Subject: Robot arm for spot welding guns

Hello,

We build body lines for car makers and need a floor-mounted, six-axis robot arm to carry spot welding guns. We would take about 400 a year.

A gun with its bracket weighs 220 kg, and its centre lies up to 175 mm beyond the tool flange. Side-mounted guns put up to 600 N m about the flange's axis, but their centre stays within 100 mm of the flange. The arms work three shifts and often hold the gun still at full stretch.

We need 2,300 mm of horizontal reach from the base axis to the wrist centre. At 1,700 mm out, the wrist centre must get from 400 to 2,200 mm above the floor. Stations stand all round, so the base must cover a full circle. The gun must tilt 110 degrees and roll 180 degrees either way. Speeds: at least 90 deg/s on the three main axes and 110 deg/s in the wrist. Repeatability: ±0.2 mm.

The front of the arm enters door openings 550 mm wide. The gun's hoses and cables, a bundle 50 mm across, must not sweep outside the wrist, where they catch on the body.

Our floor plates are 1,050 x 750 mm. From the base axis, with the work toward -x, they have eight M20 anchors at (±290, ±205) and (±205, ±290), and 16 mm dowels at (-206, -253) and (253, -206). Guns fit ISO 9409-1-160-6-M10. The crane allows 1,300 kg. Our cabinets hold the drives and give 200 V three-phase, 7 kW on average.

Protection should be IP54. ISO 10218-1 applies: if a main axis overruns at full load and speed, the arm must stop itself mechanically. It must still know its position after a power cut.

Regards,
Body line engineering

## Design

**What the gun asks of each axis**

The gun is often held still at full stretch, so continuous torque sizes the drives and peak torque only accelerates. The payload weighs 220 x 9.81 = 2,158 N. I need 445 mm from the wrist centre to the flange to fit the last drive, so the load sits 620 mm from the wrist centre and puts 1,338 N m on axes 4 and 5.

I make the lower arm 1,195 mm long. The forearm is 1,060 mm long and offset 210 mm upward, which is 1,081 mm from elbow axis to wrist centre. The shoulder stands 300 mm ahead of the base axis and 650 mm up. With the arm leaning 80 degrees forward, reach is 300 + 1,177 + 1,081 = 2,558 mm. The payload alone then puts 2,158 x 1.70 = 3,670 N m on the elbow and 2,158 x 2.88 = 6,215 N m on the shoulder. With the links' own weight I estimate 5,350 and 13,000 N m.

**Holding up the shoulder**

Thirteen kilonewton-metres is twice what a reasonable drive holds. A motor for it would need 13,000 / (231 x 0.8) = 70 N m, all of it current drawn while standing still, and the cabinet allows 7 kW on average. A counterweight 0.6 m behind the axis would need 6,600 / (9.81 x 0.6) = 1,120 kg to bring the load down to 6,400 N m, which together with the arm breaks the crane limit.

So a nitrogen gas spring stands inside the hollow lower arm. Its 55 mm rod at 162 bar pushes with 38.5 kN. At full lean it is about 185 mm shorter, within its 205 mm stroke, and pushes with about 46 kN on a lever of 220 mm: 10.1 kN m. The worst pose lies elsewhere in the range, and I estimate that it leaves 6,320 N m for the drive.

I also consider putting the elbow motor at the shoulder and driving through a parallel link. That takes 30 kg off the elbow, worth 30 x 9.81 x 1.18 = 350 N m at the shoulder, under 3 per cent. A link also has dead centres, while my elbow turns 192 degrees. The motor goes on the elbow axis.

**Six drives from two motors**

Axes 1 to 3 use one 5.5 kW, 35 N m servo motor and the wrist axes one of 2.2 kW and 10.5 N m. All have brakes and absolute encoders. Each drives a bought cycloidal reducer whose own main bearings carry the joint. At 80 per cent efficiency:

- Axis 2: 35 x 231 x 0.8 = 6,470 N m; the reducer is rated 6,400.
- Axis 3: 35 x 211 x 0.8 = 5,910 N m; rated 5,500.
- Axis 4: ratio 183, 1,540 N m; rated 1,500, against an estimated 1,480 needed.
- Axis 5: ratio 192, 1,610 N m; rated 1,600, against an estimated 1,500.
- Axis 6: listed at 780 N m, with a reducer rated 800, against 600.

Axis 1 carries no weight, only inertia, and has 7,800 N m at peak.

Axes 1, 4 and 6 need cables through their middle, so their reducers are hollow and a spur pair brings the drive in from the side. Those teeth run fast and must be ground, so gears and pinions are bought finished with the reducers.

**A wrist that hoses pass through**

Hoses led outside the wrist would be simple, but they would catch in the door opening. I run them through the forearm and wrist instead, in steel tubes of 72 mm bore. In the axis 4 tube the 50 mm bundle shares the way with one 16 mm cable, 66 mm together.

Axis 5 crosses this way. The reducer's tail is 150 mm out from the middle. With a 210 mm motor on it, and 242 mm on the near side, the wrist would be 602 mm wide, which does not enter a 550 mm door. The motor therefore lies crosswise, low in the forearm, and a 2:1 toothed belt in the far cheek drives the reducer. A moulded PA6 guide lifts the hoses over the motor. On the near side a 20 mm aluminium plate carries a support bearing. The motor hangs on a sliding plate with 3 mm of travel each way, and a screw tensions the belt.

**Stopping just past a full circle**

A fixed stop as wide as the one I need would cost about 10 degrees a side and leave ±170. A steel latch on the base swings aside instead, so the turret passes 180 degrees and is caught from 181.8. The latch lands on a urethane sleeve on a 45 mm pin. The sleeve takes a slow overrun. A fast one bends the pin, which is then replaced. At the nominal 355 MPa, of which bar this thick is guaranteed only 325, its 45 mm root gives way at 45³/6 x 355 MPa = 5.4 kN m; the 32 mm neck inside the sleeve gives way at 32³/6 x 355 MPa = 1.9 kN m on less than half the lever, so it bends at about the same force or a little earlier, and the energy that the pin takes is to be tested. I estimate 7 kJ at full load, reach and speed, of which the brake takes 2.8. A failed brake may cause the overrun, so the stop, reckoned for 4.2 kJ, must be resized to take all 7 alone, perhaps in a heavier base. The pins are soft S355 so that they bend and do not break. The shoulder and elbow meet urethane buffers 2 degrees past their ranges, and these are too small. At full speed and stretch the payload alone brings 220 x 2.88² x 1.83² / 2 = 3,060 J to the shoulder's and 220 x 1.70² x 1.97² / 2 = 1,230 J to the elbow's; within 20 of their 40 mm that takes 150 and 60 kN, several times what urethane of this size bears, so larger ones must be fitted, with blocks and lugs to match.

**Castings, sheet and turned pieces**

At 400 a year, sand patterns pay and metal dies for pieces this large do not. Weldments would need many curved plates and stress relief before machining. Base, turret, lower arm and elbow housing are ductile iron. Forearm and wrist body hang far out, so they are A356 aluminium. The lower arm is cored, with a 13 mm general wall, and its open foot and windows let the core be held and cleared. Both its joint faces are machined in one set-up, which keeps the two axes parallel. Bosses thicker than the walls around them need chills or risers, and the first castings should be sectioned.

Covers and brackets are laser-cut sheet, bent where needed. Flange, rings, tubes and pins are turned. The hose guide's mould opens along a slant, so that a plain two-part tool releases the leaning funnel.

Links are centred by pilots, clocked by dowels and held by friction. At axis 5 the case screws hold 7.8 kN m against 24 x 192 = 4.6 kN m from the brake.

**Harness, assembly and service**

Cables enter a rear box and rise through a 114 mm tube in axis 1. Four trunks cross the shoulder and elbow in free loops between clamps. A battery in the base keeps the encoders' turn counts, and is changed while the cabinet's power is on but the drives are locked off. Two reamed 6 mm holes across each axis give its zero after a motor change.

The base, first reducer and turret go together first. The lower arm comes in leaning back, with its balancer empty so that both pins slide in freely. Elbow and wrist are built on the bench; the wrist joins the forearm, and the forearm joins the elbow. Harness and covers follow, then grease, balancer gas and zeroing. The balancer must be bled before a pin is drawn.

**Check against the brief**

- Payload: to be tested; by estimate only 1 to 3 per cent of continuous torque is spare on axes 2, 3 and 4, and 6 on axis 5. The sums must first be redone with the links' true weights and the balancer's gas cold. Side-mounted guns: met on axis 6, 780 N m against 600; their centre lies √(545² + 278²) = 612 mm from the wrist centre, so axes 4 and 5 carry no more than with the 620 above.
- Three shifts: the life of reducers, bearings and belt isn't shown, and must be reckoned from the buyer's duty cycle.
- Reach: met, 2,558 mm. Height at 1,700 mm out: met, with the arm leaning 52 degrees at the bottom and 20 at the top.
- Full circle: met, ±180. Tilt ±130 and roll ±210: met.
- Speeds: listed at 105 to 115 deg/s on the main axes and 133 to 200 in the wrist, but not shown under load. Lifting at 90 deg/s in its worst pose, axis 2 needs 34 N m at 3,465 rpm, or 12.4 kW from a 5.5 kW motor, and axis 3 needs 10.5 kW from another; at 110 deg/s axes 4 and 5 need up to 3.6 kW each from 2.2 kW motors. The motors' short-time torque curves must allow that, or larger ones are needed.
- Door opening: met with the wrist straight or tilted up and down, 455 mm over the screw heads. Missed with the wrist tilted 90 degrees sideways, where the flange alone stands 445 mm out to one side. I ask the buyer whether guns can enter straight and turn sideways only inside.
- Hose bundle: it passes through forearm and wrist; its life in bending at axis 5 and in twisting at axes 4 and 6 is to be tested. The three hose saddles on the turret and lower arm are 52 mm wide and hold it whole; in saddles of 42 mm some of its lines would have to be tied beside them.
- Floor plate: met, the base takes about 940 x 672 mm. Anchors, dowels and tool flange: met, drawn at the places asked for, with six M10 on 160 mm. Mass: about 1,100 kg of the crane's 1,300, to be summed again with the stronger stops.
- Supply: 200 V met; the 7 kW average is to be tested on a real cycle.
- Repeatability and ISO 10218-1: to be tested. Mechanical stops: missed on axis 1 without its brake, and on axes 2 and 3, whose buffers are too small.
- Position after a power cut: met by the battery, whose 2.6 Ah feed six encoders at 0.1 mA each for about 4,300 hours.
- IP54: intended for gear rooms, motors, plugs and the elbow's boxes, to be tested. Missed in the base and the cable ways, which are open and drain; the battery board sits in the base. The board, the backs of the inlets and the forearm's connector block need sealed housings.

Some weak spots stay open. With the elbow 60 degrees down, at some roll angles, the forearm's side reaches the lower arm. With a range of 62 degrees an overrun would strike there before the buffer, so the range ends at 52 and the buffer is met at 54. That leaves it 6 degrees to yield, about 20 mm at 199 mm from the axis. The larger buffer must stop the arm within these 20 mm, or the forearm still strikes. The heights asked for can spare the rest, as they bring the elbow only 10.5 of its 52 degrees down. The wrist axes have no hard stops and rely on the controller; what an overrun there does to hoses and leads must be worked out, or stops added. Changing the axis 5 motor means drawing the hose guide forward along the hoses first.

**The stops and an open base to redraw**

The model that follows still lacks the stronger axis 1 stop, the larger buffers and the sealed housings. All three, the sums still owed above and the buyer's answer on the door opening hold up its release.

design.py (build123d, millimetres) builds the pieces and their assembly, and ends with product, the parts list, where each made piece names the folder of its shop programs. Its other words: bodies: what moves as one, the first standing still; joins: how the copies of a body hold; joints: a tree, each at 0 in the pose drawn; stops: copies that meet at the end of a range; loops: pins that close a linkage; couples: gears, screws, belts and cables; cables: drawn only; order: each copy with the way it comes from, and how far; show: about six seconds of the product at work; stands: false if it is held, hung or bolted down; mounted: what a wall, door or bench holds; carries: the load of its use; yearly: how many are made in a year; spec: the ratings, loads, sizes and flows of such a product; drives: what moves each axis; tools: tool points with their payload. Part 1 of 5:

FILE: design.py
"""Six-axis hollow-wrist spot welding robot for 220 kg. It reaches toward -x; its lower arm lies on the -y side."""

import math
from collections import namedtuple
from functools import cache

from build123d import *


# ---------------------------------------------------------------- axes
J2_X, J2_Z = -300, 650
ARM_LENGTH, LEAN = 1195, 15
J4_RISE, FOREARM_LENGTH, WRIST_LENGTH = 210, 1060, 445
J2_FORWARD, J2_BACK = 80, 60  # from upright
J3_DOWN, J3_UP = 52, 140  # from 60 down the forearm's side can reach the lower arm
J1_SWING, J4_SWING, J5_SWING, J6_SWING = 180, 210, 130, 210
PAYLOAD = 220
OVERRUN = 2  # degrees from the end of a range to its buffer
PLAY, LARGE_PLAY = 0.05, 0.1  # off each spigot; off those of the reducers and their rings
SNUG, TIGHT = 0.02, 0.04  # off the seat of a small ball bearing; off that of a needle bearing; half as much goes onto a gear's hub
SLIDING = 0.02  # the play of a bearing's second ring: the first is pressed on the bench, and no force goes through the balls
END_FLOAT = 0.3  # of a reducer's input between the shoulders of its two bearings
SPOT_FACE, DOWEL_PLAY = 2, 0.03  # the depth of a screw's seat in a cast face; onto the hole that slips over a dowel
JOINT_DOWEL, TURRET_PIN, STOP_DOWEL, ZERO_HOLE = (10, 24), (12, 36), (20, 36), (6, 12)  # diameter and length
SLOT_PLAY, SLOT_RUN = 0.05, 1  # a dowel beside a pilot stands in a radial slot, so that the two do not fight

# ---------------------------------------------------------------- bought drive units
Motor = namedtuple("Motor", "square length flange notch spigot circle screw shaft tip key rotor stack cap socket o_ring")
BIG_MOTOR = Motor(176, 205, 20, 58, 114.3, 200, 12, 35, 55, 10, 104, 104, 90, 40, 120)
SMALL_MOTOR = Motor(130, 170, 12, 42, 110, 145, 8, 24, 45, 8, 72, 75, 64, 23, 114)
SHOULDER, SPIGOT_HEIGHT, KEY_RISE, CAP_LENGTH, SOCKET_LENGTH = 20, 3, 3, 40, 14
ENCODER_SOCKET = 17  # the sockets are the threads of M40, M23 and M17 circular connectors

# Depths count from the carrier's mounting face. O-rings are given by their bores.
Reducer = namedtuple("Reducer", "head head_depth waist length proud body flange flange_from flange_to end bore race seal ratio case_ring carrier_ring")
J1_UNIT = Reducer(352, 32, 300, 118, 10, 378, 440, 48, 105, 116, 160, 24, 364, 49, 382, 290)
J2_UNIT = Reducer(290, 22, 244, 116, 6, 312, 360, 6, 118, 123, 62, 24, 302, 231, 316, 270)
J3_UNIT = Reducer(240, 40, 200, 127, 6, 266, 320, 72, 98, 125, 62, 22, 252, 211, 270, 135)
J4_UNIT = Reducer(216, 14, 190, 72, 5, 242, 298, 9, 66, 71, 110, 16, 226, 55, 250, 195)
J5_UNIT = Reducer(182, 14, 160, 66, 5, 202, 250, 29, 46, 64, 34, 14, 192, 96, 204, 154)
J6_UNIT = Reducer(184, 30, 160, 76, 4, 208, 256, 28, 45, 74, 110, 14, 208, 33, 212, 135)
TAIL = 6  # the carrier's rear flange
CORD, GROOVE_DEPTH, GROOVE_WIDTH = 2, 1.5, 2.7  # O-rings, squeezed by a quarter
GASKET, SQUEEZED, GLAND_PLATE = 1, 0.8, 5
# The J2 adapter, the J4 ring, the J5 cap, the cable tubes' flanges and every screw whose hole runs into grease take a liquid gasket, which is not drawn

Bearing = namedtuple("Bearing", "bore outside width")
J1_GEAR_BEARING, GEAR_BEARING = Bearing(170, 215, 22), Bearing(120, 150, 16)  # 61834, 61824
J1_INPUT_BEARING, INPUT_BEARING, J5_INPUT_BEARING = Bearing(160, 200, 20), Bearing(110, 140, 16), Bearing(17, 40, 12)  # 61832, 61822, 6203
INPUT_BEARING_SUNK = 4  # in its reducer's carrier
SUPPORT_BEARING, PULLEY_BEARING, EYE_BEARING = Bearing(40, 80, 18), Bearing(30, 55, 13), Bearing(50, 72, 40)  # 6208, 6006, NA6910
PINION_BEARING, PINION_BEARING_AT = Bearing(55, 90, 18), 79  # 6011; it carries the long J1 pinion, so far from the motor's face
J1_SEAL, TUBE_SEAL, PULLEY_SEAL, EYE_SEAL = Bearing(125, 150, 12), Bearing(80, 100, 7), Bearing(30, 42, 7), Bearing(56, 72, 7)  # DIN 3760

# ---------------------------------------------------------------- gears, belt and cable tubes
Stage = namedtuple("Stage", "module teeth pinion width sleeve bore recess circle bearing input_bearing pinion_end")
J1_STAGE = Stage(2.5, 106, 26, 23, 160, 130, 157, 145, J1_GEAR_BEARING, J1_INPUT_BEARING, 142)
ROLL_STAGE = Stage(2, 100, 30, 22, 110, 84, 109, 97, GEAR_BEARING, INPUT_BEARING, 46)  # J4 and J6
# At up to 13.5 m/s the teeth must be ground: each hollow reducer is bought with its maker's finished centre gear and pinion
BACKLASH, GEAR_PILOT, GEAR_WEB, GEAR_STEP = 0.08, 4, 10, 2
GEAR_ROOM, PINION_ROOM = 207, 72  # round a roll gear, bored; round its pinion, cored
J1_CENTRES, ROLL_CENTRES = (s.module * (s.teeth + s.pinion) / 2 for s in (J1_STAGE, ROLL_STAGE))
HOLDING_PLATE, LARGE_HOLDING_PLATE = 4, 8
DRIVE_PULLEY, DRIVEN_PULLEY, BELT_THICKNESS, BELT_WIDTH, BELT_Y = 70, 141, 3.4, 20, 179  # 8M, 28 and 56 teeth
PULLEY_BEARING_Y, PULLEY_HUB_Y, PULLEY_KEY = 145, 170, (18, 8, 7)  # on the J5 input; the key is DIN 6885 A
J1_TUBE_BORE, TUBE_BORE, TUBE_FLANGE = 114, 72, 6

# ---------------------------------------------------------------- base
FOOT_D, FOOT_HALF, FOOT_TOP, SOLE, PAD_TOP = 780, 336, 21, 3, 36
ANCHORS, EYE_AT, BASE_DOWEL = (290, 205), 251, (206, 253)  # M20 anchors
ANCHOR_PAD = [(250, -70), (373, -99, 10), (373, 99, 10), (250, 70)]  # along a diagonal
DRUM_D, DRUM_TOP, DRUM_FLOOR, DRUM_CEILING, TUBE_SEAT, J1_SPIGOT_FLOOR = 450, 195, 165, 150, 168, 182
DRUM = [(0, SOLE), (282, SOLE), (282, FOOT_TOP - 1), (268, FOOT_TOP + 1, 14), (DRUM_D / 2, 130, 80), (DRUM_D / 2, DRUM_TOP), (0, DRUM_TOP)]
DRUM_ROOM = [(0, 15), (250, 15, 10), (207, 126, 40), (207, DRUM_CEILING, 12), (0, DRUM_CEILING)]
BOX_TOP, BASE_WALL = 165, 13
POCKET_FRONT, POCKET_BACK, POCKET_HALF, POCKET_WALL = -437, -255, 120, 20
TUNNEL_HALF, REAR_FRONT, REAR_BACK, REAR_HALF = 149, 355, 462, 290
LID_CENTRE, LID_SIZE, LID_OPENING = (407, -238), 100, 72
PANEL_HALF, PANEL_Z, PANEL_HEIGHT, PANEL_THICKNESS, INLET_Y = 244, 86, 132, 4, 148
INLET_HOLES, INLET_CUT = (130, 32), (113, 36)  # size 24B
# J1's stop: from 181.8 degrees the dog presses a swinging latch onto the urethane sleeve of a stop pin, which takes a slow overrun. A fast one bends the pin, at 5.4 kN m,
# and it is replaced. In the next 11 degrees sleeve, pin and friction are reckoned to take 4.2 kJ, which is to be tested, and the brake 2.8: the 7 kJ of full payload, reach and speed.
# Without the brake the stop is too weak, and must be resized to take all 7
LATCH_X, LATCH_Z, LATCH_NOSE, LATCH_EYE, LATCH_WIDTH, LATCH_HEIGHT, LATCH_SWING = 375, 211, 128, 56, 36, 49, 36
PIVOT_D, PIVOT_SUNK, PIVOT_BOSS, LATCH_PLATE = 25, 20, 70, 50  # the pivot's shoulder stands in a bore
STOP_PIN_D, STOP_PIN_AT, STOP_PIN_SUNK, STOP_PIN_FLANGE, STOP_SLEEVE = 45, 114, 70, 8, Bearing(32, 70, 50)
STOP_BOSS, STOP_SEAT, STOP_ROOF = 84, BOX_TOP + 2, 140  # round each pin, its top, and the underside of the roof between them
STOP_PIN_ANGLE = LATCH_SWING + math.degrees(math.asin((LATCH_EYE + STOP_SLEEVE.outside) / 2 / STOP_PIN_AT) - math.asin((LATCH_EYE - LATCH_WIDTH) / 2 / LATCH_NOSE))
J1_CASE_TURN, PLUG_RECESS = 11.25, 6  # the reducer's screws pass either side of the grease port
PILLAR_X, PILLAR_SIZE, EARTH_Z, DRAIN_X = 335, 30, 100, 250  # the harness is tied to the pillar

# ---------------------------------------------------------------- turret
J1_FACE, HUB_BOTTOM, HUB_TOP, DECK_BOTTOM, DECK_TOP, DECK_D = 300, 292, 365, 309, 343, 590
TURRET_CIRCLE, TURRET_SCREW_ANGLES, TURRET_DOWEL_ANGLE = 324, (16.5, 221, 236, 260.5, 273.5, 287, 300.5, 343.5), 248
FAR_SCREW_ANGLES, SCREW_WELL = (44, 106, 120), 40  # either side of the J1 motor
DOG_RING, DOG_RING_ANGLES = 552, range(-150, 151, 10)  # under the deck, for the dogs of a narrower range
LUG_X, LUG_Y, LUG_WIDTH = 120, 335, 44
J1_MOTOR_ANGLE, J1_MOTOR_FACE, J1_GEAR_FACE, J1_GEAR_ROOF, J1_SEAL_TOP = 75, 450, 306, 329, 363
J2_FACE, CHEEK_FRONT, CHEEK_D, CHEEK_WALL, HOOD_BORE, J2_OPENING, J2_MOTOR_FACE = -60, -54, 390, 78, 358, 224, 94
HOOD_AT_AXIS, HOOD_SLOPE = 146, 0.4
LUG_WEB, LUG_WEB_HOLE = [(-512, 546), (-494, 494, 20), (-392, 436), (-380, 500), (-460, 570)], (-472, 521)
GUARD_X, GUARD_FOOT, GUARD_HEIGHT = (50, 88), (36, 58), 62  # over the plugs of the J2 motor
PEDESTAL, PEDESTAL_END = [(-312, 329, 10), (-388, 432, 20), (-388, 482, 8), (-100, 482, 8), (-100, 329, 8)], 250
PEDESTAL_ROOM = [(-310, 362, 12), (-366, 438, 6), (-366, 452, 6), (-118, 452, 12), (-118, 362, 12)]
ARCH = [(-130, DECK_TOP - 2), (-130, 664), (120, 664, 200), (245, 585, 200), (298, 480, 150), (298, DECK_TOP - 2)]
ARCH_WINDOW = [(-100, 330), (-100, 600, 40), (60, 600, 120), (176, 500, 100), (176, 330)]
ARCH_PANEL = [(196, 364, 12), (196, 510, 60), (140, 612, 6), (228, 566, 120), (276, 474, 120), (276, 364, 12)]
ARCH_HALF, ARCH_WEB = 22, 8
ARCH_CLAMP = (-30, 705)  # where the harness leaves the turret
PIN_X, PIN_Z, BALANCER_Y, FORK_HALF, PIN_BOSS_FACE, PIN_SEAT = -345, 415, -173, 31, -240, -226
FORK_PAD = 2  # the two faces that the lower eye's spacers bear on stand proud, and are machined
DOG_X, DOG_THICKNESS, DOG_HALF, DOG_BOTTOM = -294, 50, 105, 212
POST_AT, POST_TURN, POST_HEIGHT, HOSE_SHEET, SADDLE_SHEET = (143, -243), -32, 175, 5, 3

# ---------------------------------------------------------------- lower arm: x to its rear, z from J2 to J3
# Rows: z, front, rear, outer face, inner face, corner radius.
ARM_ROWS = [(-70, -256, 246, -250, -63, 44), (130, -256, 244, -255, -63, 48), (220, -226, 232, -259, -63, 54), (345, -169, 217, -263, -63, 56),
            (490, -119, 203, -265, -63, 54), (620, -92, 190, -265, -63, 50), (720, -86, 182, -265, -68, 48), (850, -86, 173, -263, -127, 46),
            (1000, -90, 164, -258, -131, 44), (1100, -104, 155, -252, -131, 42), (1190, -132, 144, -244, -131, 40)]
ARM_WALL, ARM_HUB_D, ARM_HUB_BACK = 13, 364, -116
ARM_FOOT_WALLS = [(18, 14, 6, 26), (16, 12, 6, 24), (3, 8, 2, 17), (0, 3, 0, 6)]  # onto the front, rear, outer and inner wall in the first rows
GUSSET_ANGLES, GUSSET_WIDTH, MOUTH_RADIUS = (188, 217, 323, 352), 18, 30
MOUTH = [(-330, 178), (300, -22), (300, -200), (-330, -200)]
LIP = [(-330, -100), (-120, -100), (-120, 110), (-215, 215), (-330, 240)]
SKIRT = [(-330, 225), (-160, 10), (150, -40), (300, 10), (300, -200), (-330, -200)]
HEAD_D, HEAD_BACK, HEAD_CUP, J3_FACE, HEAD_FLOOR, HEAD_RECESS, RIM_AT_AXIS, RIM_SLOPE = 300, -94, 274, -150, -185, 256, -226, 0.15
CLUSTERS, CLUSTER_OUTER, CLUSTER_INNER = (-27, 93, 213), (-35, -21, -7, 7, 21, 35), (-11, 11)
ARM_EAR, ARM_PAD_Y, HEAD_ISLAND = (183, ARM_LENGTH + 117), -272, -192
SIGHT_WINDOW, CABLE_WINDOW = (-3, 77, 138, 222, 16), (32, 132, 742, 906, 42)
INNER_WINDOWS = [(10, 90, 350, 450, 24), (20, 110, 722, 812, 30)]
ARM_PADS, LOWER_CLAMP, UPPER_CLAMP = [(1, 440), (128, 74)], (89, 318), (82, 718)
TOP_PIN, TOP_PIN_SEAT, TOP_PIN_BOSS, TOP_PIN_FAR_BOSS = (45, 650), -100, -132, 84
INNER_PADS, INNER_BOSSES, INNER_BOSS_Y = [((46, 320), -56), ((65, 708), -60)], [(10, 885), (70, 885), (10, 930), (70, 930)], -120
HEAD_PAD_ANGLE, HEAD_PAD_Y = 162, -164
HARNESS_SHELF, HARNESS_REACH = 44, 52  # the bracket on the lower inner pad, where the harness enters the arm
WING_AT, WING_TILT, WING_CLAMP = 66, 35, (32, -60)  # the bracket on the upper inner pad, which leads it out toward the rear
INNER_CLAMP, INNER_CLAMP_TURN, INNER_CLAMP_Y, ARM_INNER_FACE = (100, 520), 60, -79, -63  # it holds the harness on the inner wall, clear of the balancer
# The power of J3, that of the wrist, the encoders and the gun: diameter, and place in a clamp; the clamp's size and its screws
TRUNKS, TRUNK_CLAMP, CLAMP_HOLES = [(16, -24), (16, -6), (13, 10), (13, 25)], (20, 96, 25), (-41, 41)
J2_BUFFER, J3_BUFFER, J2_BUFFER_Y, J3_BUFFER_Y = (0, 232), (22, ARM_LENGTH - 199), -56, -126
BUFFER_BLOCK, BUFFER_LENGTH = (65, 45, 42), 40

# ---------------------------------------------------------------- balancer
ROD_D, BARREL_D, BARREL_BORE, BARREL_FROM, PISTON_AT, STROKE, VALVE_AT = 55, 110, 96, 390, 420, 205, 440
EYE_D, EYE_WIDTH, EYE_NECK, PIN_LENGTH, SPACER_WIDTH, THRUST_D, THRUST_WIDTH = 130, 56, 88, 140, 10.8, 80, 2.5
Pin = namedtuple("Pin", "flange circle screws collar collar_length middle")  # middle: from the flange to the middle of the bearing
LOWER_PIN, UPPER_PIN = Pin(74, 62, 6, 0, 0, BALANCER_Y - PIN_SEAT), Pin(86, 72, 4, 58, 42, TOP_PIN_SEAT - BALANCER_Y)

# ---------------------------------------------------------------- elbow: origin on J3
ELBOW_FACE, ELBOW_D, ELBOW_END, J3_MOTOR_FACE = -52, 320, 42, -3
RIM_PAD_TURN, RIM_PAD_HALF, RIM_PAD_CIRCLE, RIM_PAD_PITCH = 48, 20, 294, 13  # the pad with three threads on the drum's far rim
MAST_AT, MAST_HEIGHT = 123, 240  # the bracket on it, which takes the harness beyond the J3 motor
ELBOW_BOX = (-269, -128, -149, 28, 8)
ELBOW_BOX_FROM, ELBOW_BOX_TO = -33, 88
J4_FACE, RING_FRONT, RING_BACK, RING_D, RING_PILOT, J4_GEAR_FACE, J4_MOTOR_FACE = -240, -247, -210, 304, 212, -182, -138
ELBOW_TOP, ELBOW_SIDE = 366, -146
J4_HOUSING = [(-46, 56), (-136, 170, 80), (-136, 352, 20), (60, 352, 20), (184, 250, 40), (184, 170, 40), (40, 56)]
SHELF_Z, SHELF_Y, SHELF_FRONT, SHELF_BACK = 292, -266, -166, 14
JUNCTION_X, JUNCTION_Y, JUNCTION_Z, JUNCTION_WALL = (-117, 35), (-225, 42), (372, 450), 10
J4_COVER_Y, J4_COVER_TOP, J4_COVER_X, J4_COVER_PROP = 215, 359, (-150, 80), (-20, 110)

# ---------------------------------------------------------------- forearm: origin on the wrist centre
ROOT_FACE = FOREARM_LENGTH + J4_FACE - J4_UNIT.flange_to
ROOT_FLANGE, ROOT_FLOOR, ROOT_SEAT, ROOT_WALL = 26, 744, 732, 718
ROOT_BACK, ROOT_COLLAR = ROOT_FACE - ROOT_FLANGE, 254
# Rows: x, near side, far side, bottom, top, corner radius.
FOREARM_ROWS = [(150, -100, 192, -112, 100, 40), (300, -100, 196, -132, 104, 46), (380, -100, 192, -138, 104, 52), (450, -100, 172, -136, 104, 64),
                (520, -100, 128, -120, 104, 88), (580, -105, 106, -106, 105, 103), (640, -108, 108, -108, 108, 106), (690, -115, 115, -115, 115, 113),
                (745, -128, 128, -128, 128, 126)]
FOREARM_WALL, FORK_ROOT, GUIDE_SEAT, FORK_INNER, FORK_NEAR = 12, 303, 307, 130, -106
J5_FACE, J5_MOTOR, J5_MOTOR_FACE, BELT_FLOOR, CHEEK_FACE, J5_OPENING, J5_SEAT_FLOOR = 84, (428, -50), 146, 161, 205, 152, 152
J5_CASE_CIRCLE, J5_CAP_D = 226, 178
# The J5 motor hangs on a plate that slides on a milled floor, and that a screw draws back to tension the belt
SLIDE_X, SLIDE_THICKNESS, SLIDE_TRAVEL, SLIDE_BOSS, SLIDE_BOLTS, TENSION_AT = (332, 523), 10, 3, 30, [(345, -76), (345, 36), (440, 40), (510, -22)], (549, -46)
OVAL_REAR, OVAL_FRONT_D, OVAL_REAR_D = (435, -34), 216, 214  # the belt cover
HOSE_WINDOW = (-72, 92, -61, 51, 44)
HOSE_THROAT, THROAT_LIP, THROAT_TILT = (-38, 58, 0, 81, 28), (385, 17), 28  # it leans forward from its lip over the J5 motor, and keeps the hoses' way 70 clear
GUIDE_FLANGE, GUIDE_RIM, GUIDE_DRAW = 3, (-87, 120, -65, 59, 38), (60, 0, 58)  # the draw is the way that the hose guide's mould opens
LEDGE_Y, FOREARM_TOP, FOREARM_BOTTOM = -152, 102, -137
SUPPORT_OUTLINE, SUPPORT_THICKNESS = [(-45, -45, 44), (-45, 45, 44), (190, 45, 60), (262, 103, 12), (340, 103, 8), (340, 54, 8), (273, 54, 10), (273, -86, 10), (340, -86, 8),
                                      (340, -135, 8), (262, -135, 12), (190, -45, 60)], 20
SIDE_COVER_Y, COVER_FLAT = -228, 45
LEAD_Y, LEAD_Z, LEAD_SHEET, LEAD_SCREW_Z, LEAD_CLAMP_X = -164, -20, 3, -36, (230, -126)  # where the leads of J6 are clamped on either side of J5
LEAD_SAG = 72  # they hang slack between the clamps
LEAD_RUN_X, LEAD_RUN_Z = (-116, -6), -105  # two more clamps hold them on the wrist's side, inside the sweep of the support arm
LEADS = [(10, -11), (7, 11)]  # diameter, and place in the clamp

# ---------------------------------------------------------------- wrist: origin on the wrist centre
J6_FACE, WRIST_FRONT, WRIST_D, J6_SEAT_FLOOR, J6_GEAR_FACE, J6_MOTOR_FACE = -345, -300, 256, -268, -229, -185
WRIST_NEAR, WRIST_FAR, WRIST_TOP, WRIST_BOSS, PEDESTAL_HALF, WRIST_BOTTOM = -72, 67, 152, -103, 68, -197
J5_SCREW_BOSS, J5_SCREW_BOSS_D, J6_SEAT_CORNER = 59, 156, (45, -81)  # the wall that the J5 carrier's screws go into, and the corner of the J6 motor's seat beside it
RIDGE_END, NOTCH, NOTCH_Y = -142, (-196, -150, 100, 170, 8), -50
RIDGE_ROWS = [(-270, -50, 50, -40, 110, 46), (-215, -72, 72, -40, 137, 34), (RIDGE_END, -73.5, 73.5, -40, WRIST_TOP - 0.5, 8)]
WRIST_COVER_X, WRIST_COVER_Y, WRIST_COVER_RIM, HOOD_Y, J6_COVER_BACK = -278, -235, 138, 74, 86
SPOOL_D, SPOOL_BORE, SPOOL_FLANGE, SPOOL_BASE, SPOOL_NECK, SCALLOP_D, SCALLOP_AT = 200, 100, 15, 17, 180, 80, 111
TOOL_CIRCLE, TOOL_HOLES, TOOL_DOWEL_TURN = 160, 6, 60  # ISO 9409-1-160-6-M10: six M10, and midway between two a dowel hole of 10 H7; a second one lies opposite
TOOL_INNER_CIRCLE, TOOL_RIM_CIRCLE = 125, 182  # two more dowel holes, and two M6 for a tool's cable clamps

# ---------------------------------------------------------------- zeroing
J1_ZERO_AT, J3_ZERO_TURN, J4_ZERO_RISE, J6_ZERO_TURN = (224, -100), 3, 14, 56
J4_ZERO_PADS, J5_ZERO_X, J5_ZERO_EAR = ((705, -126), (-197, -151)), -132, (140, 175)  # the elbow's pad stands behind the turned ring

IVORY, BLACK, BLUE, MAROON = "#ebe4cf paint", "#343236 paint", "#221d5c paint", "#452a3c paint"

# ================================================================ modelling aids
WAYS = {"+x": (1, 0, 0), "-x": (-1, 0, 0), "+y": (0, 1, 0), "-y": (0, -1, 0), "+z": (0, 0, 1), "-z": (0, 0, -1)}
PLANES = {"x": Plane.YZ, "y": Plane.XZ, "z": Plane.XY}


def point(axis, level, at=(0, 0)):
    """The point at a level along an axis; at gives the other two coordinates in the order x, y, z."""
    a, b = at
    return {"x": Vector(level, a, b), "y": Vector(a, level, b), "z": Vector(a, b, level)}[axis[-1]]


def facing(way, level, at=(0, 0)):
    return Location(Plane(point(way, level, at), x_dir=(0, 1, 0) if way[1] == "x" else (1, 0, 0), z_dir=WAYS[way]))


def polar(radius, angle, centre=(0, 0)):
    return centre[0] + radius * math.cos(math.radians(angle)), centre[1] + radius * math.sin(math.radians(angle))


def ring(d, count, first=0, centre=(0, 0)):
    return [polar(d / 2, first + 360 * k / count, centre) for k in range(count)]


def grid(across, up):
    return [(a, b) for a in across for b in up]


def turned(points, angle, centre=(0, 0)):
    """Points, with their corner radii, turned about the origin and moved to a centre."""
    return [(*polar(math.hypot(a, b), math.degrees(math.atan2(b, a)) + angle, centre), *r) for a, b, *r in points]


def outline(points):
    """A polygon; a third number rounds that corner."""
    with BuildSketch() as sketch:
        Polygon(*[p[:2] for p in points], align=None)
        for a, b, *radius in points:
            if radius and radius[0]:
                fillet(sketch.vertices().sort_by_distance((a, b, 0))[0], radius[0])
    return sketch.sketch


def oblong(a0, a1, b0, b1, r=0):
    return outline([(a0, b0, r), (a1, b0, r), (a1, b1, r), (a0, b1, r)])


def square(size, r=0, at=(0, 0), angle=0):
    return outline(turned([(a * size / 2, b * size / 2, r) for a, b in ((-1, -1), (1, -1), (1, 1), (-1, 1))], angle, at))


def circles(d, *places):
    with BuildSketch() as sketch:
        with Locations(*(places or [(0, 0)])):
            Circle(d / 2)
    return sketch.sketch


def oval(c0, d0, c1, d1):
    """Two circles and their outer tangents."""
    heading = math.degrees(math.atan2(c1[1] - c0[1], c1[0] - c0[0]))
    side = math.degrees(math.acos((d0 - d1) / 2 / math.dist(c0, c1)))
    with BuildSketch() as sketch:
        with BuildLine():
            first = ThreePointArc(*[polar(d0 / 2, heading + a, c0) for a in (side, 180, -side)])
            second = ThreePointArc(*[polar(d1 / 2, heading + a, c1) for a in (-side, 0, side)])
            Line(first @ 1, second @ 0)
            Line(second @ 1, first @ 0)
        make_face()
    return sketch.sketch


def pad(axis, sketch, start, end, mode=Mode.ADD, edge=0):
    """Extrudes a sketch between two levels; edge rounds the rim at the end."""
    way = Vector(WAYS["+" + axis])
    solid = extrude(Pos(way * start) * (PLANES[axis] * sketch), end - start, dir=way, mode=Mode.PRIVATE if edge else mode)
    if edge:
        add([s.fillet(edge, [e for e in s.edges() if abs(e.center().dot(way) - end) < 1e-6]) for s in solid.solids()], mode=mode)


def pocket(axis, sketch, start, end, edge=0):
    pad(axis, sketch, start, end, Mode.SUBTRACT, edge)


def spin(profile, axis="z", centre=(0, 0), mode=Mode.ADD):
    """Revolves (radius, level) points about an axis."""
    frame = facing("+" + axis, 0, centre)
    revolve(frame * (Plane.XZ * outline(profile)), Axis(frame.position, WAYS["+" + axis]), mode=mode)


def steps(start, *rows):
    """The profile of a stepped round: (diameter, level where it ends) and, as a third number, a lead-in at its mouth."""
    profile, level = [(0, start)], start
    for d, end, *lead in rows:
        profile += [(d / 2 + lead[0], level), (d / 2, level + math.copysign(lead[0], end - level))] if lead else [(d / 2, level)]
        profile.append((d / 2, end))
        level = end
    return profile + [(0, level)]


def seat(axis, centre, start, *rows):
    spin(steps(start, *rows), axis, centre, Mode.SUBTRACT)


def hoop(inside, outside, start, end, lead=0):
    """The profile of a plain ring, its outer edges broken."""
    a, b = inside / 2, outside / 2
    return [(a, start), (b - lead, start), *([(b, start + lead), (b, end - lead)] if lead else []), (b - lead, end), (a, end)]


def soft_oblong(axis, level, a0, a1, b0, b1, r):
    """A section of a casting: four sides and four blends."""
    corners = [point(axis, level, at) for at in ((a0, b0), (a1, b0), (a1, b1), (a0, b1))]
    edges = []
    for k in range(4):
        before, corner, after = corners[k - 2], corners[k - 1], corners[k]
        back, on = (before - corner).normalized() * r, (after - corner).normalized() * r
        edges += [Edge.make_bezier(corner + back, corner + back * 0.45, corner + on * 0.45, corner + on), Edge.make_line(corner + on, after - on)]
    return Wire(edges)


def flowing(axis, rows, count, wall=0, start=None, end=None):
    """A loft through rounded rectangles at even steps, on curves through the rows that never overshoot; with wall, the room inside it."""
    rates = [[(v - u) / (b[0] - a[0]) for u, v in zip(a, b)] for a, b in zip(rows, rows[1:])]
    slopes = [rates[0], *([2 * p * q / (p + q) if p * q > 0 else 0 for p, q in zip(a, b)] for a, b in zip(rates, rates[1:])), rates[-1]]
    start, end, sections = start or rows[0][0], end or rows[-1][0], []
    for i in range(count):
        level = start + (end - start) * i / (count - 1)
        k = max(0, min(sum(r[0] <= level for r in rows) - 1, len(rates) - 1))
        h = rows[k + 1][0] - rows[k][0]
        t = (level - rows[k][0]) / h
        _, a0, a1, b0, b1, r = [(1 + 2 * t) * (1 - t) ** 2 * a + t * (1 - t) ** 2 * h * p + t * t * (3 - 2 * t) * b + t * t * (t - 1) * h * q
                                for a, b, p, q in zip(rows[k], rows[k + 1], slopes[k], slopes[k + 1])]
        r = min(r, (a1 - a0) / 2 - 2, (b1 - b0) / 2 - 2)
        sections.append(soft_oblong(axis, level, a0 + wall, a1 - wall, b0 + wall, b1 - wall, r - wall))
    return Solid.make_loft(sections)


# ---------------------------------------------------------------- holes and screws
PITCH = {3: 0.5, 4: 0.7, 5: 0.8, 6: 1, 8: 1.25, 10: 1.5, 12: 1.75, 16: 2, 20: 2.5}
TAP_DRILL = {3: 2.5, 4: 3.3, 5: 4.2, 6: 5, 8: 6.8, 10: 8.5, 12: 10.2, 16: 14, 20: 17.5}
CLEARANCE = {3: 3.4, 4: 4.5, 5: 5.5, 6: 6.6, 8: 9, 10: 11, 12: 13.5, 16: 17.5}
CAP_HEAD = {3: (5.5, 2.5), 4: (7, 3), 5: (8.5, 4), 6: (10, 5), 8: (13, 6), 10: (16, 8), 12: (18, 10), 16: (24, 14)}  # ISO 4762: head, key
POINT = math.tan(math.radians(31))  # of a 118 degree drill

# A hole runs from its mouth along -z. d and depth are drilled; kind is "drill", "ream", "flat" or "slot" (milled, along its x); tap is a thread's diameter.
Bore = namedtuple("Bore", "mouth d depth through kind tap pitch tap_depth", defaults=(True, "drill", 0, 0, 0))


def plain(mouths, d, depth, through=True, kind="drill"):
    return [Bore(m, d, depth, through, kind) for m in mouths]


def tapped(mouths, d, depth, through=False, pitch=0):
    core, pitch = (d - pitch, pitch) if pitch else (TAP_DRILL[d], PITCH[d])
    return [Bore(m, core, depth if through else depth + math.ceil(2.5 * pitch), through, "drill", d, pitch, depth) for m in mouths]


def drill_size(d, kind):
    """The stock drill, which leaves a reamer its cut."""
    return d if kind != "ream" else round(d - 0.2, 1) if d < 13 else math.ceil(2 * round(d, 1) - 1) / 2


def drill(holes):
    tools = []
    for h in holes:
        if h.kind == "slot":
            tools.append(h.mouth * Solid.extrude(oval((-SLOT_RUN / 2, 0), h.d, (SLOT_RUN / 2, 0), h.d).face(), (0, 0, -h.depth)))
            continue
        r, first = h.d / 2, drill_size(h.d, h.kind) / 2
        tip = 0 if h.through or h.kind == "flat" else POINT * first
        wall = [(r, 0), (r, -h.depth)] + [(first, -h.depth)] * (tip > 0 and first < r)
        if h.tap:
            wall = [(h.tap / 2, 0), (h.tap / 2, -h.tap_depth)] + [(r, -h.tap_depth), (r, -h.depth)] * (h.depth > h.tap_depth)
        section = Face(Wire.make_polygon([(a, 0, z) for a, z in [(0, 0), *wall, (0, -h.depth - tip)]]))
        tools.append(h.mouth * Solid.revolve(section, 360, Axis.Z))
    add(tools, mode=Mode.SUBTRACT, clean=False)


def threads(holes):
    return [{"male": False, "d": h.tap, "pitch": h.pitch, "from": list(h.mouth.position), "to": list((h.mouth * Pos(0, 0, -h.tap_depth)).position)} for h in holes if h.tap]


def mouths(way, level, places, frame=Location()):
    return [frame * facing(way, level, at) for at in places]


def within(frame, places, down=0):
    """Places of the product, sunk along their axes, in the coordinates of the piece that stands at frame."""
    return [frame.inverse() * p * Pos(0, 0, -down) for p in places]


class Screws:
    """A pattern of socket cap screws, 12.9; in or on aluminium they take the torque of 8.8 (M8 25 N m, M10 49 N m, M12 86 N m), or with two diameters of thread that of 10.9.
    seats: under each head; grip: from there to the tapped piece; one of less than a diameter gets thread lock."""

    patterns = []

    def __init__(self, name, d, length, grip, seats):
        self.name, self.d, self.length, self.grip, self.seats = name + ", thread lock" * (2 <= grip < d), d, length, grip, seats
        self.copies = [f"{self.name}-{k + 1}" for k in range(len(seats))]
        Screws.patterns.append(self)

    def clear(self, frame, under=0, d=0):
        return plain(within(frame, self.seats, under), d or CLEARANCE[self.d], self.grip - under)

    def sunk(self, frame, depth):
        return plain(within(frame, self.seats, -depth), CAP_HEAD[self.d][0] + 2, depth, False, "flat") + self.clear(frame)

    def spot_faced(self, frame, d, washer=0):
        return plain(within(frame, self.seats, washer - SPOT_FACE), d, SPOT_FACE, False, "flat") + self.clear(frame, washer)

    def washers(self, thickness):
        return within(Location(), self.seats, thickness)

    def taps(self, frame, through=0):
        return tapped(within(frame, self.seats, self.grip), self.d, through or math.ceil(self.length - self.grip + 1.5 * PITCH[self.d]), bool(through))

    def fitted(self):
        return [place * make_cap_screw(self.d, self.length) for place in self.seats]


# ---------------------------------------------------------------- bent sheet
# Panels are polygons on one face of the sheet, with sharp corners; the first runs anticlockwise seen from the metal's side. Bends have a radius of one thickness.
Sheet = namedtuple("Sheet", "thickness panels holes")
Fold = namedtuple("Fold", "parent child corner along outward inward angle setback")


def normal_of(points):
    return sum((a.cross(b) for a, b in zip(points, points[1:] + points[:1])), Vector()).normalized()


def trimmed(points, origin, way):
    """The part of a polygon that lies beyond a line."""
    kept = []
    for a, b in zip(points, points[1:] + points[:1]):
        da, db = (a - origin).dot(way), (b - origin).dot(way)
        kept += [a] * (da >= 0) + ([a + (b - a) * (da / (da - db))] if da * db < 0 else [])
    return kept


def folds(sheet):
    """The flat part of each panel, and the bends between them."""
    panels, bends = [[Vector(p) for p in panel] for panel in sheet.panels], []
    sides = lambda points: zip(points, points[1:] + points[:1])
    for child in range(1, len(panels)):
        parent, corner, along, same = next(
            (k, c, e, (b - a).dot(e) > 0) for k in range(child) for c, d in sides(panels[k]) for e in [(d - c).normalized()] for a, b in sides(panels[child])
            if max((a - c).cross(e).length, (b - c).cross(e).length) < 1e-4)
        if same:
            panels[child].reverse()
        up = normal_of(panels[parent])
        outward, inward = along.cross(up), along.cross(normal_of(panels[child]))
        angle = math.atan2(inward.dot(up), inward.dot(outward))
        bends.append(Fold(parent, child, corner, along, outward, inward, math.degrees(angle), sheet.thickness * (2 if angle > 0 else 1) * math.tan(abs(angle) / 2)))
    for b in bends:
        panels[b.parent] = trimmed(panels[b.parent], b.corner - b.outward * b.setback, -b.outward)
        panels[b.child] = trimmed(panels[b.child], b.corner + b.inward * b.setback, b.inward)
    return panels, bends


def bend_span(panels, b):
    ends = [[(p - b.corner).dot(b.along) for p in panels[k] if abs((p - b.corner).dot(way) - b.setback) < 1e-4] for k, way in ((b.parent, -b.outward), (b.child, b.inward))]
    return max(map(min, ends)), min(map(max, ends))


def fold(sheet):
    panels, bends = folds(sheet)
    t = sheet.thickness
    for panel in panels:
        extrude(Face(Wire.make_polygon(panel)), t, dir=normal_of(panel))
    for b in bends:
        up, (first, last) = normal_of(panels[b.parent]), [b.corner - b.outward * b.setback + b.along * u for u in bend_span(panels, b)]
        hinge = Axis(first + up * (2 * t if b.angle > 0 else -t), b.outward.cross(up) * math.copysign(1, b.angle))
        add(Solid.revolve(Face(Wire.make_polygon([first, last, last + up * t, first + up * t])), abs(b.angle), hinge))
    drill(sheet.holes)


def panel(axis, level, points):
    return [point(axis, level, p) for p in points]


def strip(axis, start, end, first, second):
    """The rectangle between two points of a section, from one level to another."""
    return [point(axis, start, first), point(axis, end, first), point(axis, end, second), point(axis, start, second)]


# ================================================================ where things stand
WORLD = Location()
ARM = Location((J2_X, 0, J2_Z), (0, LEAN, 0))
ELBOW = Pos((ARM * Pos(0, 0, ARM_LENGTH)).position)
WRIST = ELBOW * Pos(-FOREARM_LENGTH, 0, J4_RISE)  # forearm and wrist body
J2_AT, HEAD_AT, J4_AT, PIN_AT = (J2_X, J2_Z), (0, ARM_LENGTH), (0, J4_RISE), (PIN_X, PIN_Z)

J1_REDUCER, J2_REDUCER = facing("+z", J1_FACE), facing("-y", J2_FACE, J2_AT)
J3_REDUCER, J4_REDUCER = ELBOW * facing("-y", J3_FACE), ELBOW * facing("+x", J4_FACE, J4_AT)
J5_REDUCER, J6_REDUCER = WRIST * facing("-y", J5_FACE), WRIST * facing("-x", J6_FACE)
J1_MOTOR_AT, J4_MOTOR_AT, J6_MOTOR_AT = polar(J1_CENTRES, J1_MOTOR_ANGLE), (ROLL_CENTRES, J4_RISE), (0, -ROLL_CENTRES)
BIG_MOTORS = [Rot(0, 0, J1_MOTOR_ANGLE) * facing("-z", J1_MOTOR_FACE, (J1_CENTRES, 0)), facing("-y", J2_MOTOR_FACE, J2_AT), ELBOW * facing("-y", J3_MOTOR_FACE) * Rot(0, 0, 180)]
SMALL_MOTORS = [ELBOW * facing("-x", J4_MOTOR_FACE, J4_MOTOR_AT), WRIST * facing("+y", J5_MOTOR_FACE, J5_MOTOR) * Rot(0, 0, -90), WRIST * facing("-x", J6_MOTOR_FACE, J6_MOTOR_AT)]
J1_GEAR = facing("+z", J1_GEAR_FACE) * Rot(0, 0, J1_MOTOR_ANGLE + 180 / J1_STAGE.teeth)
ROLL_GEARS = [ELBOW * facing("+x", J4_GEAR_FACE, J4_AT) * Rot(0, 0, 180 / ROLL_STAGE.teeth), WRIST * facing("+x", J6_GEAR_FACE)]
J1_TUBE, J4_TUBE, J6_TUBE = facing("+z", TUBE_SEAT), WRIST * facing("+x", ROOT_SEAT), WRIST * facing("+x", J6_FACE - 12)
J2_ADAPTER, J4_RING = facing("+y", CHEEK_WALL, J2_AT), ELBOW * facing("-x", RING_BACK, J4_AT)
J5_CAP, J5_INPUT, SUPPORT_PIN = WRIST * facing("+y", BELT_FLOOR), WRIST * facing("+y", J5_MOTOR_FACE), WRIST * facing("+y", FORK_NEAR)
SPOOL = J6_REDUCER
# Each hollow input: its gear, its stage, how far from the gear's face its second bearing begins, and its length.
SLEEVES = [(J1_GEAR, J1_STAGE, J1_GEAR_FACE - J1_FACE + INPUT_BEARING_SUNK, 116),
           (ROLL_GEARS[0], ROLL_STAGE, J4_GEAR_FACE - J4_FACE + INPUT_BEARING_SUNK, J4_GEAR_FACE - J4_FACE + J4_UNIT.length + 2),
           (ROLL_GEARS[1], ROLL_STAGE, J6_GEAR_FACE - J6_FACE - J6_UNIT.length + INPUT_BEARING_SUNK, J6_GEAR_FACE - J6_FACE - 5)]
TOP_PIN_AT = (ARM * Pos(TOP_PIN[0], 0, TOP_PIN[1])).position
BALANCER_LENGTH = math.dist(PIN_AT, (TOP_PIN_AT.X, TOP_PIN_AT.Z))
BALANCER = Location((PIN_X, BALANCER_Y, PIN_Z), (0, math.degrees(math.atan2(TOP_PIN_AT.X - PIN_X, TOP_PIN_AT.Z - PIN_Z)), 0))
PINS = [facing("-y", PIN_SEAT, PIN_AT), ARM * facing("+y", TOP_PIN_SEAT, TOP_PIN)]
EYES = [BALANCER * facing("+y", -EYE_BEARING.width / 2, (0, z)) for z in (0, BALANCER_LENGTH)]
SPACERS = [place for eye in EYES for place in (eye * facing("-z", 0), eye * facing("+z", EYE_BEARING.width))]
EYE_SEALS = [spacer * facing("-z", EYE_SEAL.width + 0.5) for spacer in SPACERS]
BUFFER_BLOCKS = [ARM * facing("+y", J2_BUFFER_Y, J2_BUFFER), ARM * facing("+y", J3_BUFFER_Y, J3_BUFFER)]
BUFFERS = [block * facing(way, side * BUFFER_BLOCK[0] / 2, (0, BUFFER_BLOCK[2] / 2)) for block in BUFFER_BLOCKS for way, side in (("+x", 1), ("-x", -1))]
LIFTING_EYES = mouths("+z", PAD_TOP, grid((-EYE_AT, EYE_AT), (-EYE_AT, EYE_AT)))
LID, PANEL = facing("+z", BOX_TOP + SQUEEZED, LID_CENTRE), facing("+x", REAR_BACK, (0, PANEL_Z))
EARTH_LUG = facing("+x", PILLAR_X + PILLAR_SIZE / 2, (0, EARTH_Z))
BOARD_SIZE, BOARD_HOLES, BATTERY_SOCKET, HARNESS_SOCKET, BOARD_Y, STANDOFF = (64, 38, 1.6), grid((-26, 26), (0,)), (-12, 11), (9, 11), -14, 11
STANDOFFS = [(x, BOARD_Y) for x, _ in BOARD_HOLES]
BOARD, BATTERY = LID * facing("-z", 3 - STANDOFF, (0, BOARD_Y)), LID * facing("-z", 0, (0, 23))
INLETS = [PANEL * Pos(y, 0, PANEL_THICKNESS) for y in (0, INLET_Y, -INLET_Y)]  # main power, wrist power, signals
DOG, LATCH = facing("-z", DECK_BOTTOM, (DOG_X + DOG_THICKNESS / 2, 0)), facing("+z", LATCH_Z, (LATCH_X, 0))
STOP_PIN_PLACES = [polar(STOP_PIN_AT, 180 + side * STOP_PIN_ANGLE, (LATCH_X, 0)) for side in (-1, 1)]
STOP_PINS = [facing("+z", STOP_SEAT, at) * Rot(0, 0, -side * LATCH_SWING) for side, at in zip((-1, 1), STOP_PIN_PLACES)]
POST = Location((*POST_AT, DECK_TOP), (0, 0, POST_TURN))
LOWER_BRACKET, UPPER_BRACKET = ARM * facing("-y", ARM_PAD_Y, LOWER_CLAMP), ARM * facing("-y", ARM_PAD_Y, UPPER_CLAMP)
UPPER_KINK, UPPER_TILT = 70, 16
SADDLES = [POST * facing("+x", 4, (0, POST_HEIGHT - 47)) * Rot(0, 0, 90), LOWER_BRACKET * Pos(0, -80, 40 + HOSE_SHEET),
           UPPER_BRACKET * Pos(0, UPPER_KINK, 0) * Rot(-UPPER_TILT, 0, 0) * Pos(0, 62, HOSE_SHEET)]
TURRET_PLATE_FACE, ELBOW_PLATE_FACE = PEDESTAL_END + GLAND_PLATE, ELBOW_BOX_TO + SQUEEZED + GLAND_PLATE
TURRET_GLANDS, ELBOW_GLANDS = grid((-215, -165), (385, 427)), grid((-180,), (-78, -44, -10))
TRUNK_GLANDS = [(-228, -110), (-228, -61), (-228, -12)]
GLANDS = mouths("+y", TURRET_PLATE_FACE, TURRET_GLANDS[:2])
LEAD_GLAND = ELBOW * facing("+y", ELBOW_PLATE_FACE, ELBOW_GLANDS[1])
SMALL_GLANDS = mouths("+y", TURRET_PLATE_FACE, TURRET_GLANDS[2:]) + mouths("+y", ELBOW_PLATE_FACE, ELBOW_GLANDS[::2], ELBOW)
LARGE_GLANDS = mouths("+y", ELBOW_PLATE_FACE, TRUNK_GLANDS, ELBOW)
JUNCTION_CENTRE = (sum(JUNCTION_X) / 2, sum(JUNCTION_Y) / 2)
JUNCTION = ELBOW * facing("+z", JUNCTION_Z[0], JUNCTION_CENTRE)
JUNCTION_SIZE = [b - a for a, b in (JUNCTION_X, JUNCTION_Y, JUNCTION_Z)]
JUNCTION_INLET = JUNCTION * facing("+x", JUNCTION_SIZE[0] / 2, (86, JUNCTION_SIZE[2] / 2))
GUN_PLATE = JUNCTION * facing("-y", -JUNCTION_SIZE[1] / 2 - SQUEEZED, (22, JUNCTION_SIZE[2] / 2))
LEAD_CLAMPS = mouths("+z", LEAD_Z, grid(LEAD_CLAMP_X, (LEAD_Y,)), WRIST) + mouths("-y", -HOOD_Y - LEAD_SHEET, grid(LEAD_RUN_X, (LEAD_RUN_Z,)), WRIST)
HARNESS_BRACKET, WING_BRACKET = (ARM * facing("+y", level, at) for at, level in INNER_PADS)
WING = Pos(WING_AT, 0, 0) * Rot(0, -WING_TILT, 0)
MAST = ELBOW * Rot(0, RIM_PAD_TURN, 0) * facing("+y", ELBOW_END)

# On the turret's arch, at the arm's lower and upper window, and on the elbow.
HARNESS_CLAMPS = [facing("+y", ARCH_HALF, ARCH_CLAMP) * Rot(0, 0, 90), HARNESS_BRACKET * facing("-y", -HARNESS_SHELF, (0, HARNESS_REACH - 14)) * Rot(0, 0, 90),
                  WING_BRACKET * WING * Pos(*WING_CLAMP, HOSE_SHEET), MAST * facing("+x", MAST_AT + HOSE_SHEET, (0, MAST_HEIGHT - 14)) * Rot(0, 0, 90)]
ARM_CLAMP = ARM * facing("-y", INNER_CLAMP_Y, INNER_CLAMP) * Rot(0, 0, INNER_CLAMP_TURN)
MOTOR_GUARD = BIG_MOTORS[1] * facing("-z", -BIG_MOTOR.length)
# One dowel clocks each link on its reducer's output, one the J5 case in the forearm, and one takes the blow on each stop
JOINT_DOWELS = [face * Rot(0, 0, angle) * Pos(radius, 0, 0) for face, angle, radius in (
    (ARM * facing("-y", J2_FACE), 40, 120), (ARM * facing("-y", J3_FACE, HEAD_AT), CLUSTERS[0] + 60, 108), (WRIST * facing("-x", ROOT_FACE), -11.25, 138), (J5_REDUCER, 0, 42), (SPOOL, 0, 82),
    (WRIST * facing("+y", FORK_INNER), 0, J5_CASE_CIRCLE / 2))]
STOP_DOWELS = [DOG, *BUFFER_BLOCKS]
# Two reamed holes across each axis. Only as the robot is drawn does a pin pass from one into the other (J1, J5), or a gauge with two pins drop into both; the encoder is zeroed there.
ZERO_PAIRS = [(facing("+z", BOX_TOP, J1_ZERO_AT), facing("+z", DECK_TOP, J1_ZERO_AT)),
              (facing("-x", J2_X - CHEEK_D / 2, (-40, J2_Z)), facing("-x", J2_X - ARM_HUB_D / 2, (-71, J2_Z))),
              [ELBOW * Rot(0, J3_ZERO_TURN, 0) * facing("+x", r, (y, 0)) for r, y in ((HEAD_D / 2 + 1, -168), (ELBOW_D / 2, -40))],
              [frame * facing("-y", y, (x, z)) for frame, (x, y), z in ((ELBOW, J4_ZERO_PADS[1], J4_RISE + J4_ZERO_RISE), (WRIST, J4_ZERO_PADS[0], J4_ZERO_RISE))],
              [WRIST * facing("+y", y, (J5_ZERO_X, 0)) for y in (J5_ZERO_EAR[1], J5_FACE - 1)],
              [WRIST * Rot(J6_ZERO_TURN, 0, 0) * facing("+y", d / 2, (x, 0)) for d, x in ((WRIST_D, WRIST_FRONT + 12), (SPOOL_D, J6_FACE - 9))]]


def zero_hole(frame, axis, side, through=0):
    """side: 0 in the link that carries the axis, 1 in the one that it turns."""
    return plain(within(frame, [ZERO_PAIRS[axis - 1][side]]), ZERO_HOLE[0], through or ZERO_HOLE[1], bool(through), "ream")


def dowel_seats(frame, places, size, kind="ream"):
    """The holes that dowels are pressed into, to half their length."""
    return plain(within(frame, places), size[0], size[1] / 2 + (kind == "ream"), False, kind)


def dowel_holes(frame, places, size):
    """The holes that slip over them."""
    return plain(within(frame, [p * Rot(180, 0, 0) for p in places]), size[0] + DOWEL_PLAY, size[1] / 2 + 2, False, "ream")


def dowel_slots(frame, places, size):
    """The slots that slip over those beside a pilot."""
    return plain(within(frame, [p * Rot(180, 0, 0) for p in places]), size[0] + SLOT_PLAY, size[1] / 2 + 2, False, "slot")


ELBOW_BLOCK, FOREARM_BLOCK = ELBOW * facing("+y", ELBOW_BOX_FROM + 12, (-208, -61)) * Rot(0, 0, 90), WRIST * facing("+z", FOREARM_BOTTOM + 12, (424, -130))


def sockets(m):
    """Where the power and the encoder socket stand on a motor's back."""
    return mouths("-z", -m.length, [((m.square - m.socket - 7) / 2, round(0.8 * m.socket)), (m.square / 2 - 15, -18)])


MOTORS = [(place, BIG_MOTOR) for place in BIG_MOTORS] + [(place, SMALL_MOTOR) for place in SMALL_MOTORS]
POWER_PLUGS, ENCODER_PLUGS = ([place * sockets(m)[k] * Pos(0, 0, SOCKET_LENGTH) for place, m in MOTORS] for k in (0, 1))

# Each gear room has a port to fill and one to vent; here with how deep it is drilled. The base's second plug only shuts a hole in the cable tunnel.
# They are M10 x 1 with thread sealant in place of a taper pipe thread
BASE_PORTS = [(facing("-y", PLUG_RECESS - DRUM_D / 2, (0, 176)), 37), (facing("-y", -TUNNEL_HALF, (278, 130)), BASE_WALL + 1)]
TURRET_PORTS = [(facing("+z", HUB_TOP, polar(124, 128)), 37)]
ARM_PORTS = [(ARM * facing("-y", back + PLUG_RECESS, at), face - back - PLUG_RECESS)
             for back, face, at in ((ARM_HUB_BACK, J2_FACE, polar(120, 140)), (ARM_HUB_BACK, J2_FACE, polar(120, 270)), (HEAD_ISLAND, J3_FACE, polar(58, 36, HEAD_AT)))]
ELBOW_PORTS = [(ELBOW * facing("+x", J4_MOTOR_FACE, polar(92, 110, J4_AT)), 26), (ELBOW * facing("+y", J3_MOTOR_FACE, (0, -108)), 18)]
FOREARM_PORTS = [(WRIST * Rot(11.25, 0, 0) * facing("-z", -J4_UNIT.flange / 2 - 2, (ROOT_SEAT + 6, 0)), 88),
                 *[(WRIST * Rot(0, a, 0) * facing("-z", -J5_UNIT.flange / 2 - 5, (0, J5_SEAT_FLOOR + 1)), 32) for a in (0, 67.5)]]
WRIST_PORTS = [(WRIST * Rot(a, 0, 0) * facing("+y", WRIST_D / 2 + 2, (-252, 0)), 30) for a in (0, 215)]
PORTS = BASE_PORTS + TURRET_PORTS + ARM_PORTS + ELBOW_PORTS + FOREARM_PORTS + WRIST_PORTS


def ports(frame, rows, through=True):
    return [Bore(frame.inverse() * mouth, 9, depth, through, "drill", 10, 1, depth if depth < 16 else 11) for mouth, depth in rows]


def port_bosses(frame, rows, d=24):
    for mouth, _ in rows:
        extrude(frame.inverse() * mouth * circles(d), -12)


def port_recesses(frame, rows):
    for mouth, _ in rows:
        extrude(frame.inverse() * mouth * circles(26), PLUG_RECESS + 1, mode=Mode.SUBTRACT)


# ---------------------------------------------------------------- screw patterns
def on(frame, level, places, way="+z"):
    return mouths(way, level, places, frame)


def motor_screws(name, place, m, length):
    return Screws(name, m.screw, length, m.flange, on(place, -m.flange, ring(m.circle, 4, 45), "-z"))


J1_CASE = Screws("J1 case screw", 12, 80, 57, on(J1_REDUCER, -J1_UNIT.flange_from, ring(410, 16, J1_CASE_TURN)))
M8_WASHER, M10_WASHER, M16_WASHER = Bearing(8.4, 16, 1.6), Bearing(10.5, 20, 2), Bearing(17, 30, 3)  # ISO 7089
TURRET_SEAT = HUB_TOP - SPOT_FACE + M16_WASHER.width
TURRET_BOLTS = Screws("Turret screw", 16, 90, TURRET_SEAT - J1_FACE, on(WORLD, TURRET_SEAT, [polar(TURRET_CIRCLE / 2, a) for a in TURRET_SCREW_ANGLES + FAR_SCREW_ANGLES]))
J2_CASE = Screws("J2 case screw", 12, 40, 20 - SPOT_FACE, on(WORLD, CHEEK_WALL - SPOT_FACE, ring(336, 20, 9, J2_AT), "+y"))
J2_CARRIER = Screws("J2 carrier screw", 16, 130, J2_UNIT.length - 17, on(J2_REDUCER, 17 - J2_UNIT.length, ring(196, 18, 5), "-z"))  # they hold 26 kN m by friction; the brake gives 17
J3_CASE = Screws("J3 case screw", 12, 45, 26, on(J3_REDUCER, -J3_UNIT.flange_from, ring(290, 16, 8)))
HEAD_OUTER = Screws("Head screw", 12, 55, J3_FACE - HEAD_FLOOR, on(ARM, HEAD_FLOOR, [polar(108, c + a, HEAD_AT) for c in CLUSTERS for a in CLUSTER_OUTER], "-y"))
HEAD_INNER = Screws("Large head screw", 16, 60, J3_FACE - HEAD_FLOOR, on(ARM, HEAD_FLOOR, [polar(81, c + a, HEAD_AT) for c in CLUSTERS for a in CLUSTER_INNER], "-y"))
J4_RING_SCREWS = Screws("J4 ring screw", 10, 45, 26, on(J4_RING, 26, [polar(136, 22.5 * k) for k in range(2, 15)]))
J4_CARRIER = Screws("J4 carrier screw", 10, 80, J4_UNIT.length - 11, on(J4_REDUCER, 11 - J4_UNIT.length, ring(168, 16), "-z"))  # they hold 7.4 kN m; the brake gives 4.4
FOREARM_BOLTS = Screws("Forearm screw", 10, 45, ROOT_FLANGE + M10_WASHER.width, on(WRIST, ROOT_BACK - M10_WASHER.width, ring(276, 16), "-x"))
J5_CASE = Screws("J5 case screw", 12, 35, 17, on(J5_REDUCER, -J5_UNIT.flange_from, ring(J5_CASE_CIRCLE, 16, 11.25)))  # at 36 kN each they hold 7.8 kN m; the brake gives 4.6
J5_CARRIER = Screws("J5 carrier screw", 12, 70, J5_UNIT.length - 20, on(J5_REDUCER, 20 - J5_UNIT.length, ring(132, 18), "-z"))  # at 120 N m and 53 kN each they hold 7.5 kN m
J6_CASE = Screws("J6 case screw", 10, 40, 17, on(WRIST, J6_FACE + J6_UNIT.flange_from, ring(232, 16, -90)[1:], "-x"))
SPOOL_SCREWS = Screws("Spool screw", 12, 35, SPOOL_BASE, on(SPOOL, SPOOL_BASE, ring(164, 6, 30)))
MOTOR_SCREWS = [motor_screws(f"J{k + 1} motor screw", place, m, 35 if m is BIG_MOTOR else 25) for k, (place, m) in enumerate(MOTORS)]
SLIDE_SCREWS = Screws("Motor plate screw", 8, 30, SLIDE_THICKNESS + M8_WASHER.width, on(WRIST, J5_MOTOR_FACE + SLIDE_THICKNESS + M8_WASHER.width, SLIDE_BOLTS, "+y"))
TENSION_SCREW = Screws("Belt tension screw, thread lock", 6, 40, TENSION_AT[0] - SLIDE_X[1], on(WRIST, TENSION_AT[0], [(J5_MOTOR_FACE + SLIDE_THICKNESS / 2, TENSION_AT[1])], "+x"))
GEAR_SCREWS = [Screws(f"{name} gear screw", 6, 20, GEAR_WEB, on(place, GEAR_WEB, ring(s.circle, 8)))
               for name, place, s in (("J1", J1_GEAR, J1_STAGE), ("J4", ROLL_GEARS[0], ROLL_STAGE), ("J6", ROLL_GEARS[1], ROLL_STAGE))]
SMALL_SHAFTS = [*SMALL_MOTORS, J5_INPUT]
J1_SHAFT_SCREW = Screws("J1 pinion screw, thread lock", 8, 25, LARGE_HOLDING_PLATE + 1, on(BIG_MOTORS[0], BIG_MOTOR.tip + 1 + LARGE_HOLDING_PLATE, [(0, 0)]))
SHAFT_SCREWS = Screws("Shaft screw", 6, 16, HOLDING_PLATE + 1, [s * Pos(0, 0, SMALL_MOTOR.tip + 1 + HOLDING_PLATE) for s in SMALL_SHAFTS])
INPUT_SCREWS = Screws("Input gear screw, thread lock", 8, 70, 55, [m * Pos(0, 0, BIG_MOTOR.tip + 55) for m in BIG_MOTORS[1:]])
J1_TUBE_SCREWS = Screws("J1 tube screw", 6, 16, TUBE_FLANGE, on(J1_TUBE, TUBE_FLANGE, ring(150, 6)))
J4_TUBE_SCREWS = Screws("J4 tube screw", 5, 12, TUBE_FLANGE - 1, on(J4_TUBE, TUBE_FLANGE - 1, ring(99, 6)))
ADAPTER_SCREWS = Screws("Adapter screw", 8, 30, J2_MOTOR_FACE - CHEEK_WALL, on(J2_ADAPTER, J2_MOTOR_FACE - CHEEK_WALL, [polar(124, a + b) for a in (0, 90, 180, 270) for b in (-20, 20)]))
CAP_SCREWS = Screws("J5 cap screw", 5, 12, 5, on(J5_CAP, 5, ring(J5_CAP_D - 12, 6, 30)))
PIN_SCREWS = [Screws(f"{name} pin screw", 5, 16, 6, on(place, 6, ring(pin.circle, pin.screws, 45))) for name, place, pin in zip(("Lower", "Upper"), PINS, (LOWER_PIN, UPPER_PIN))]
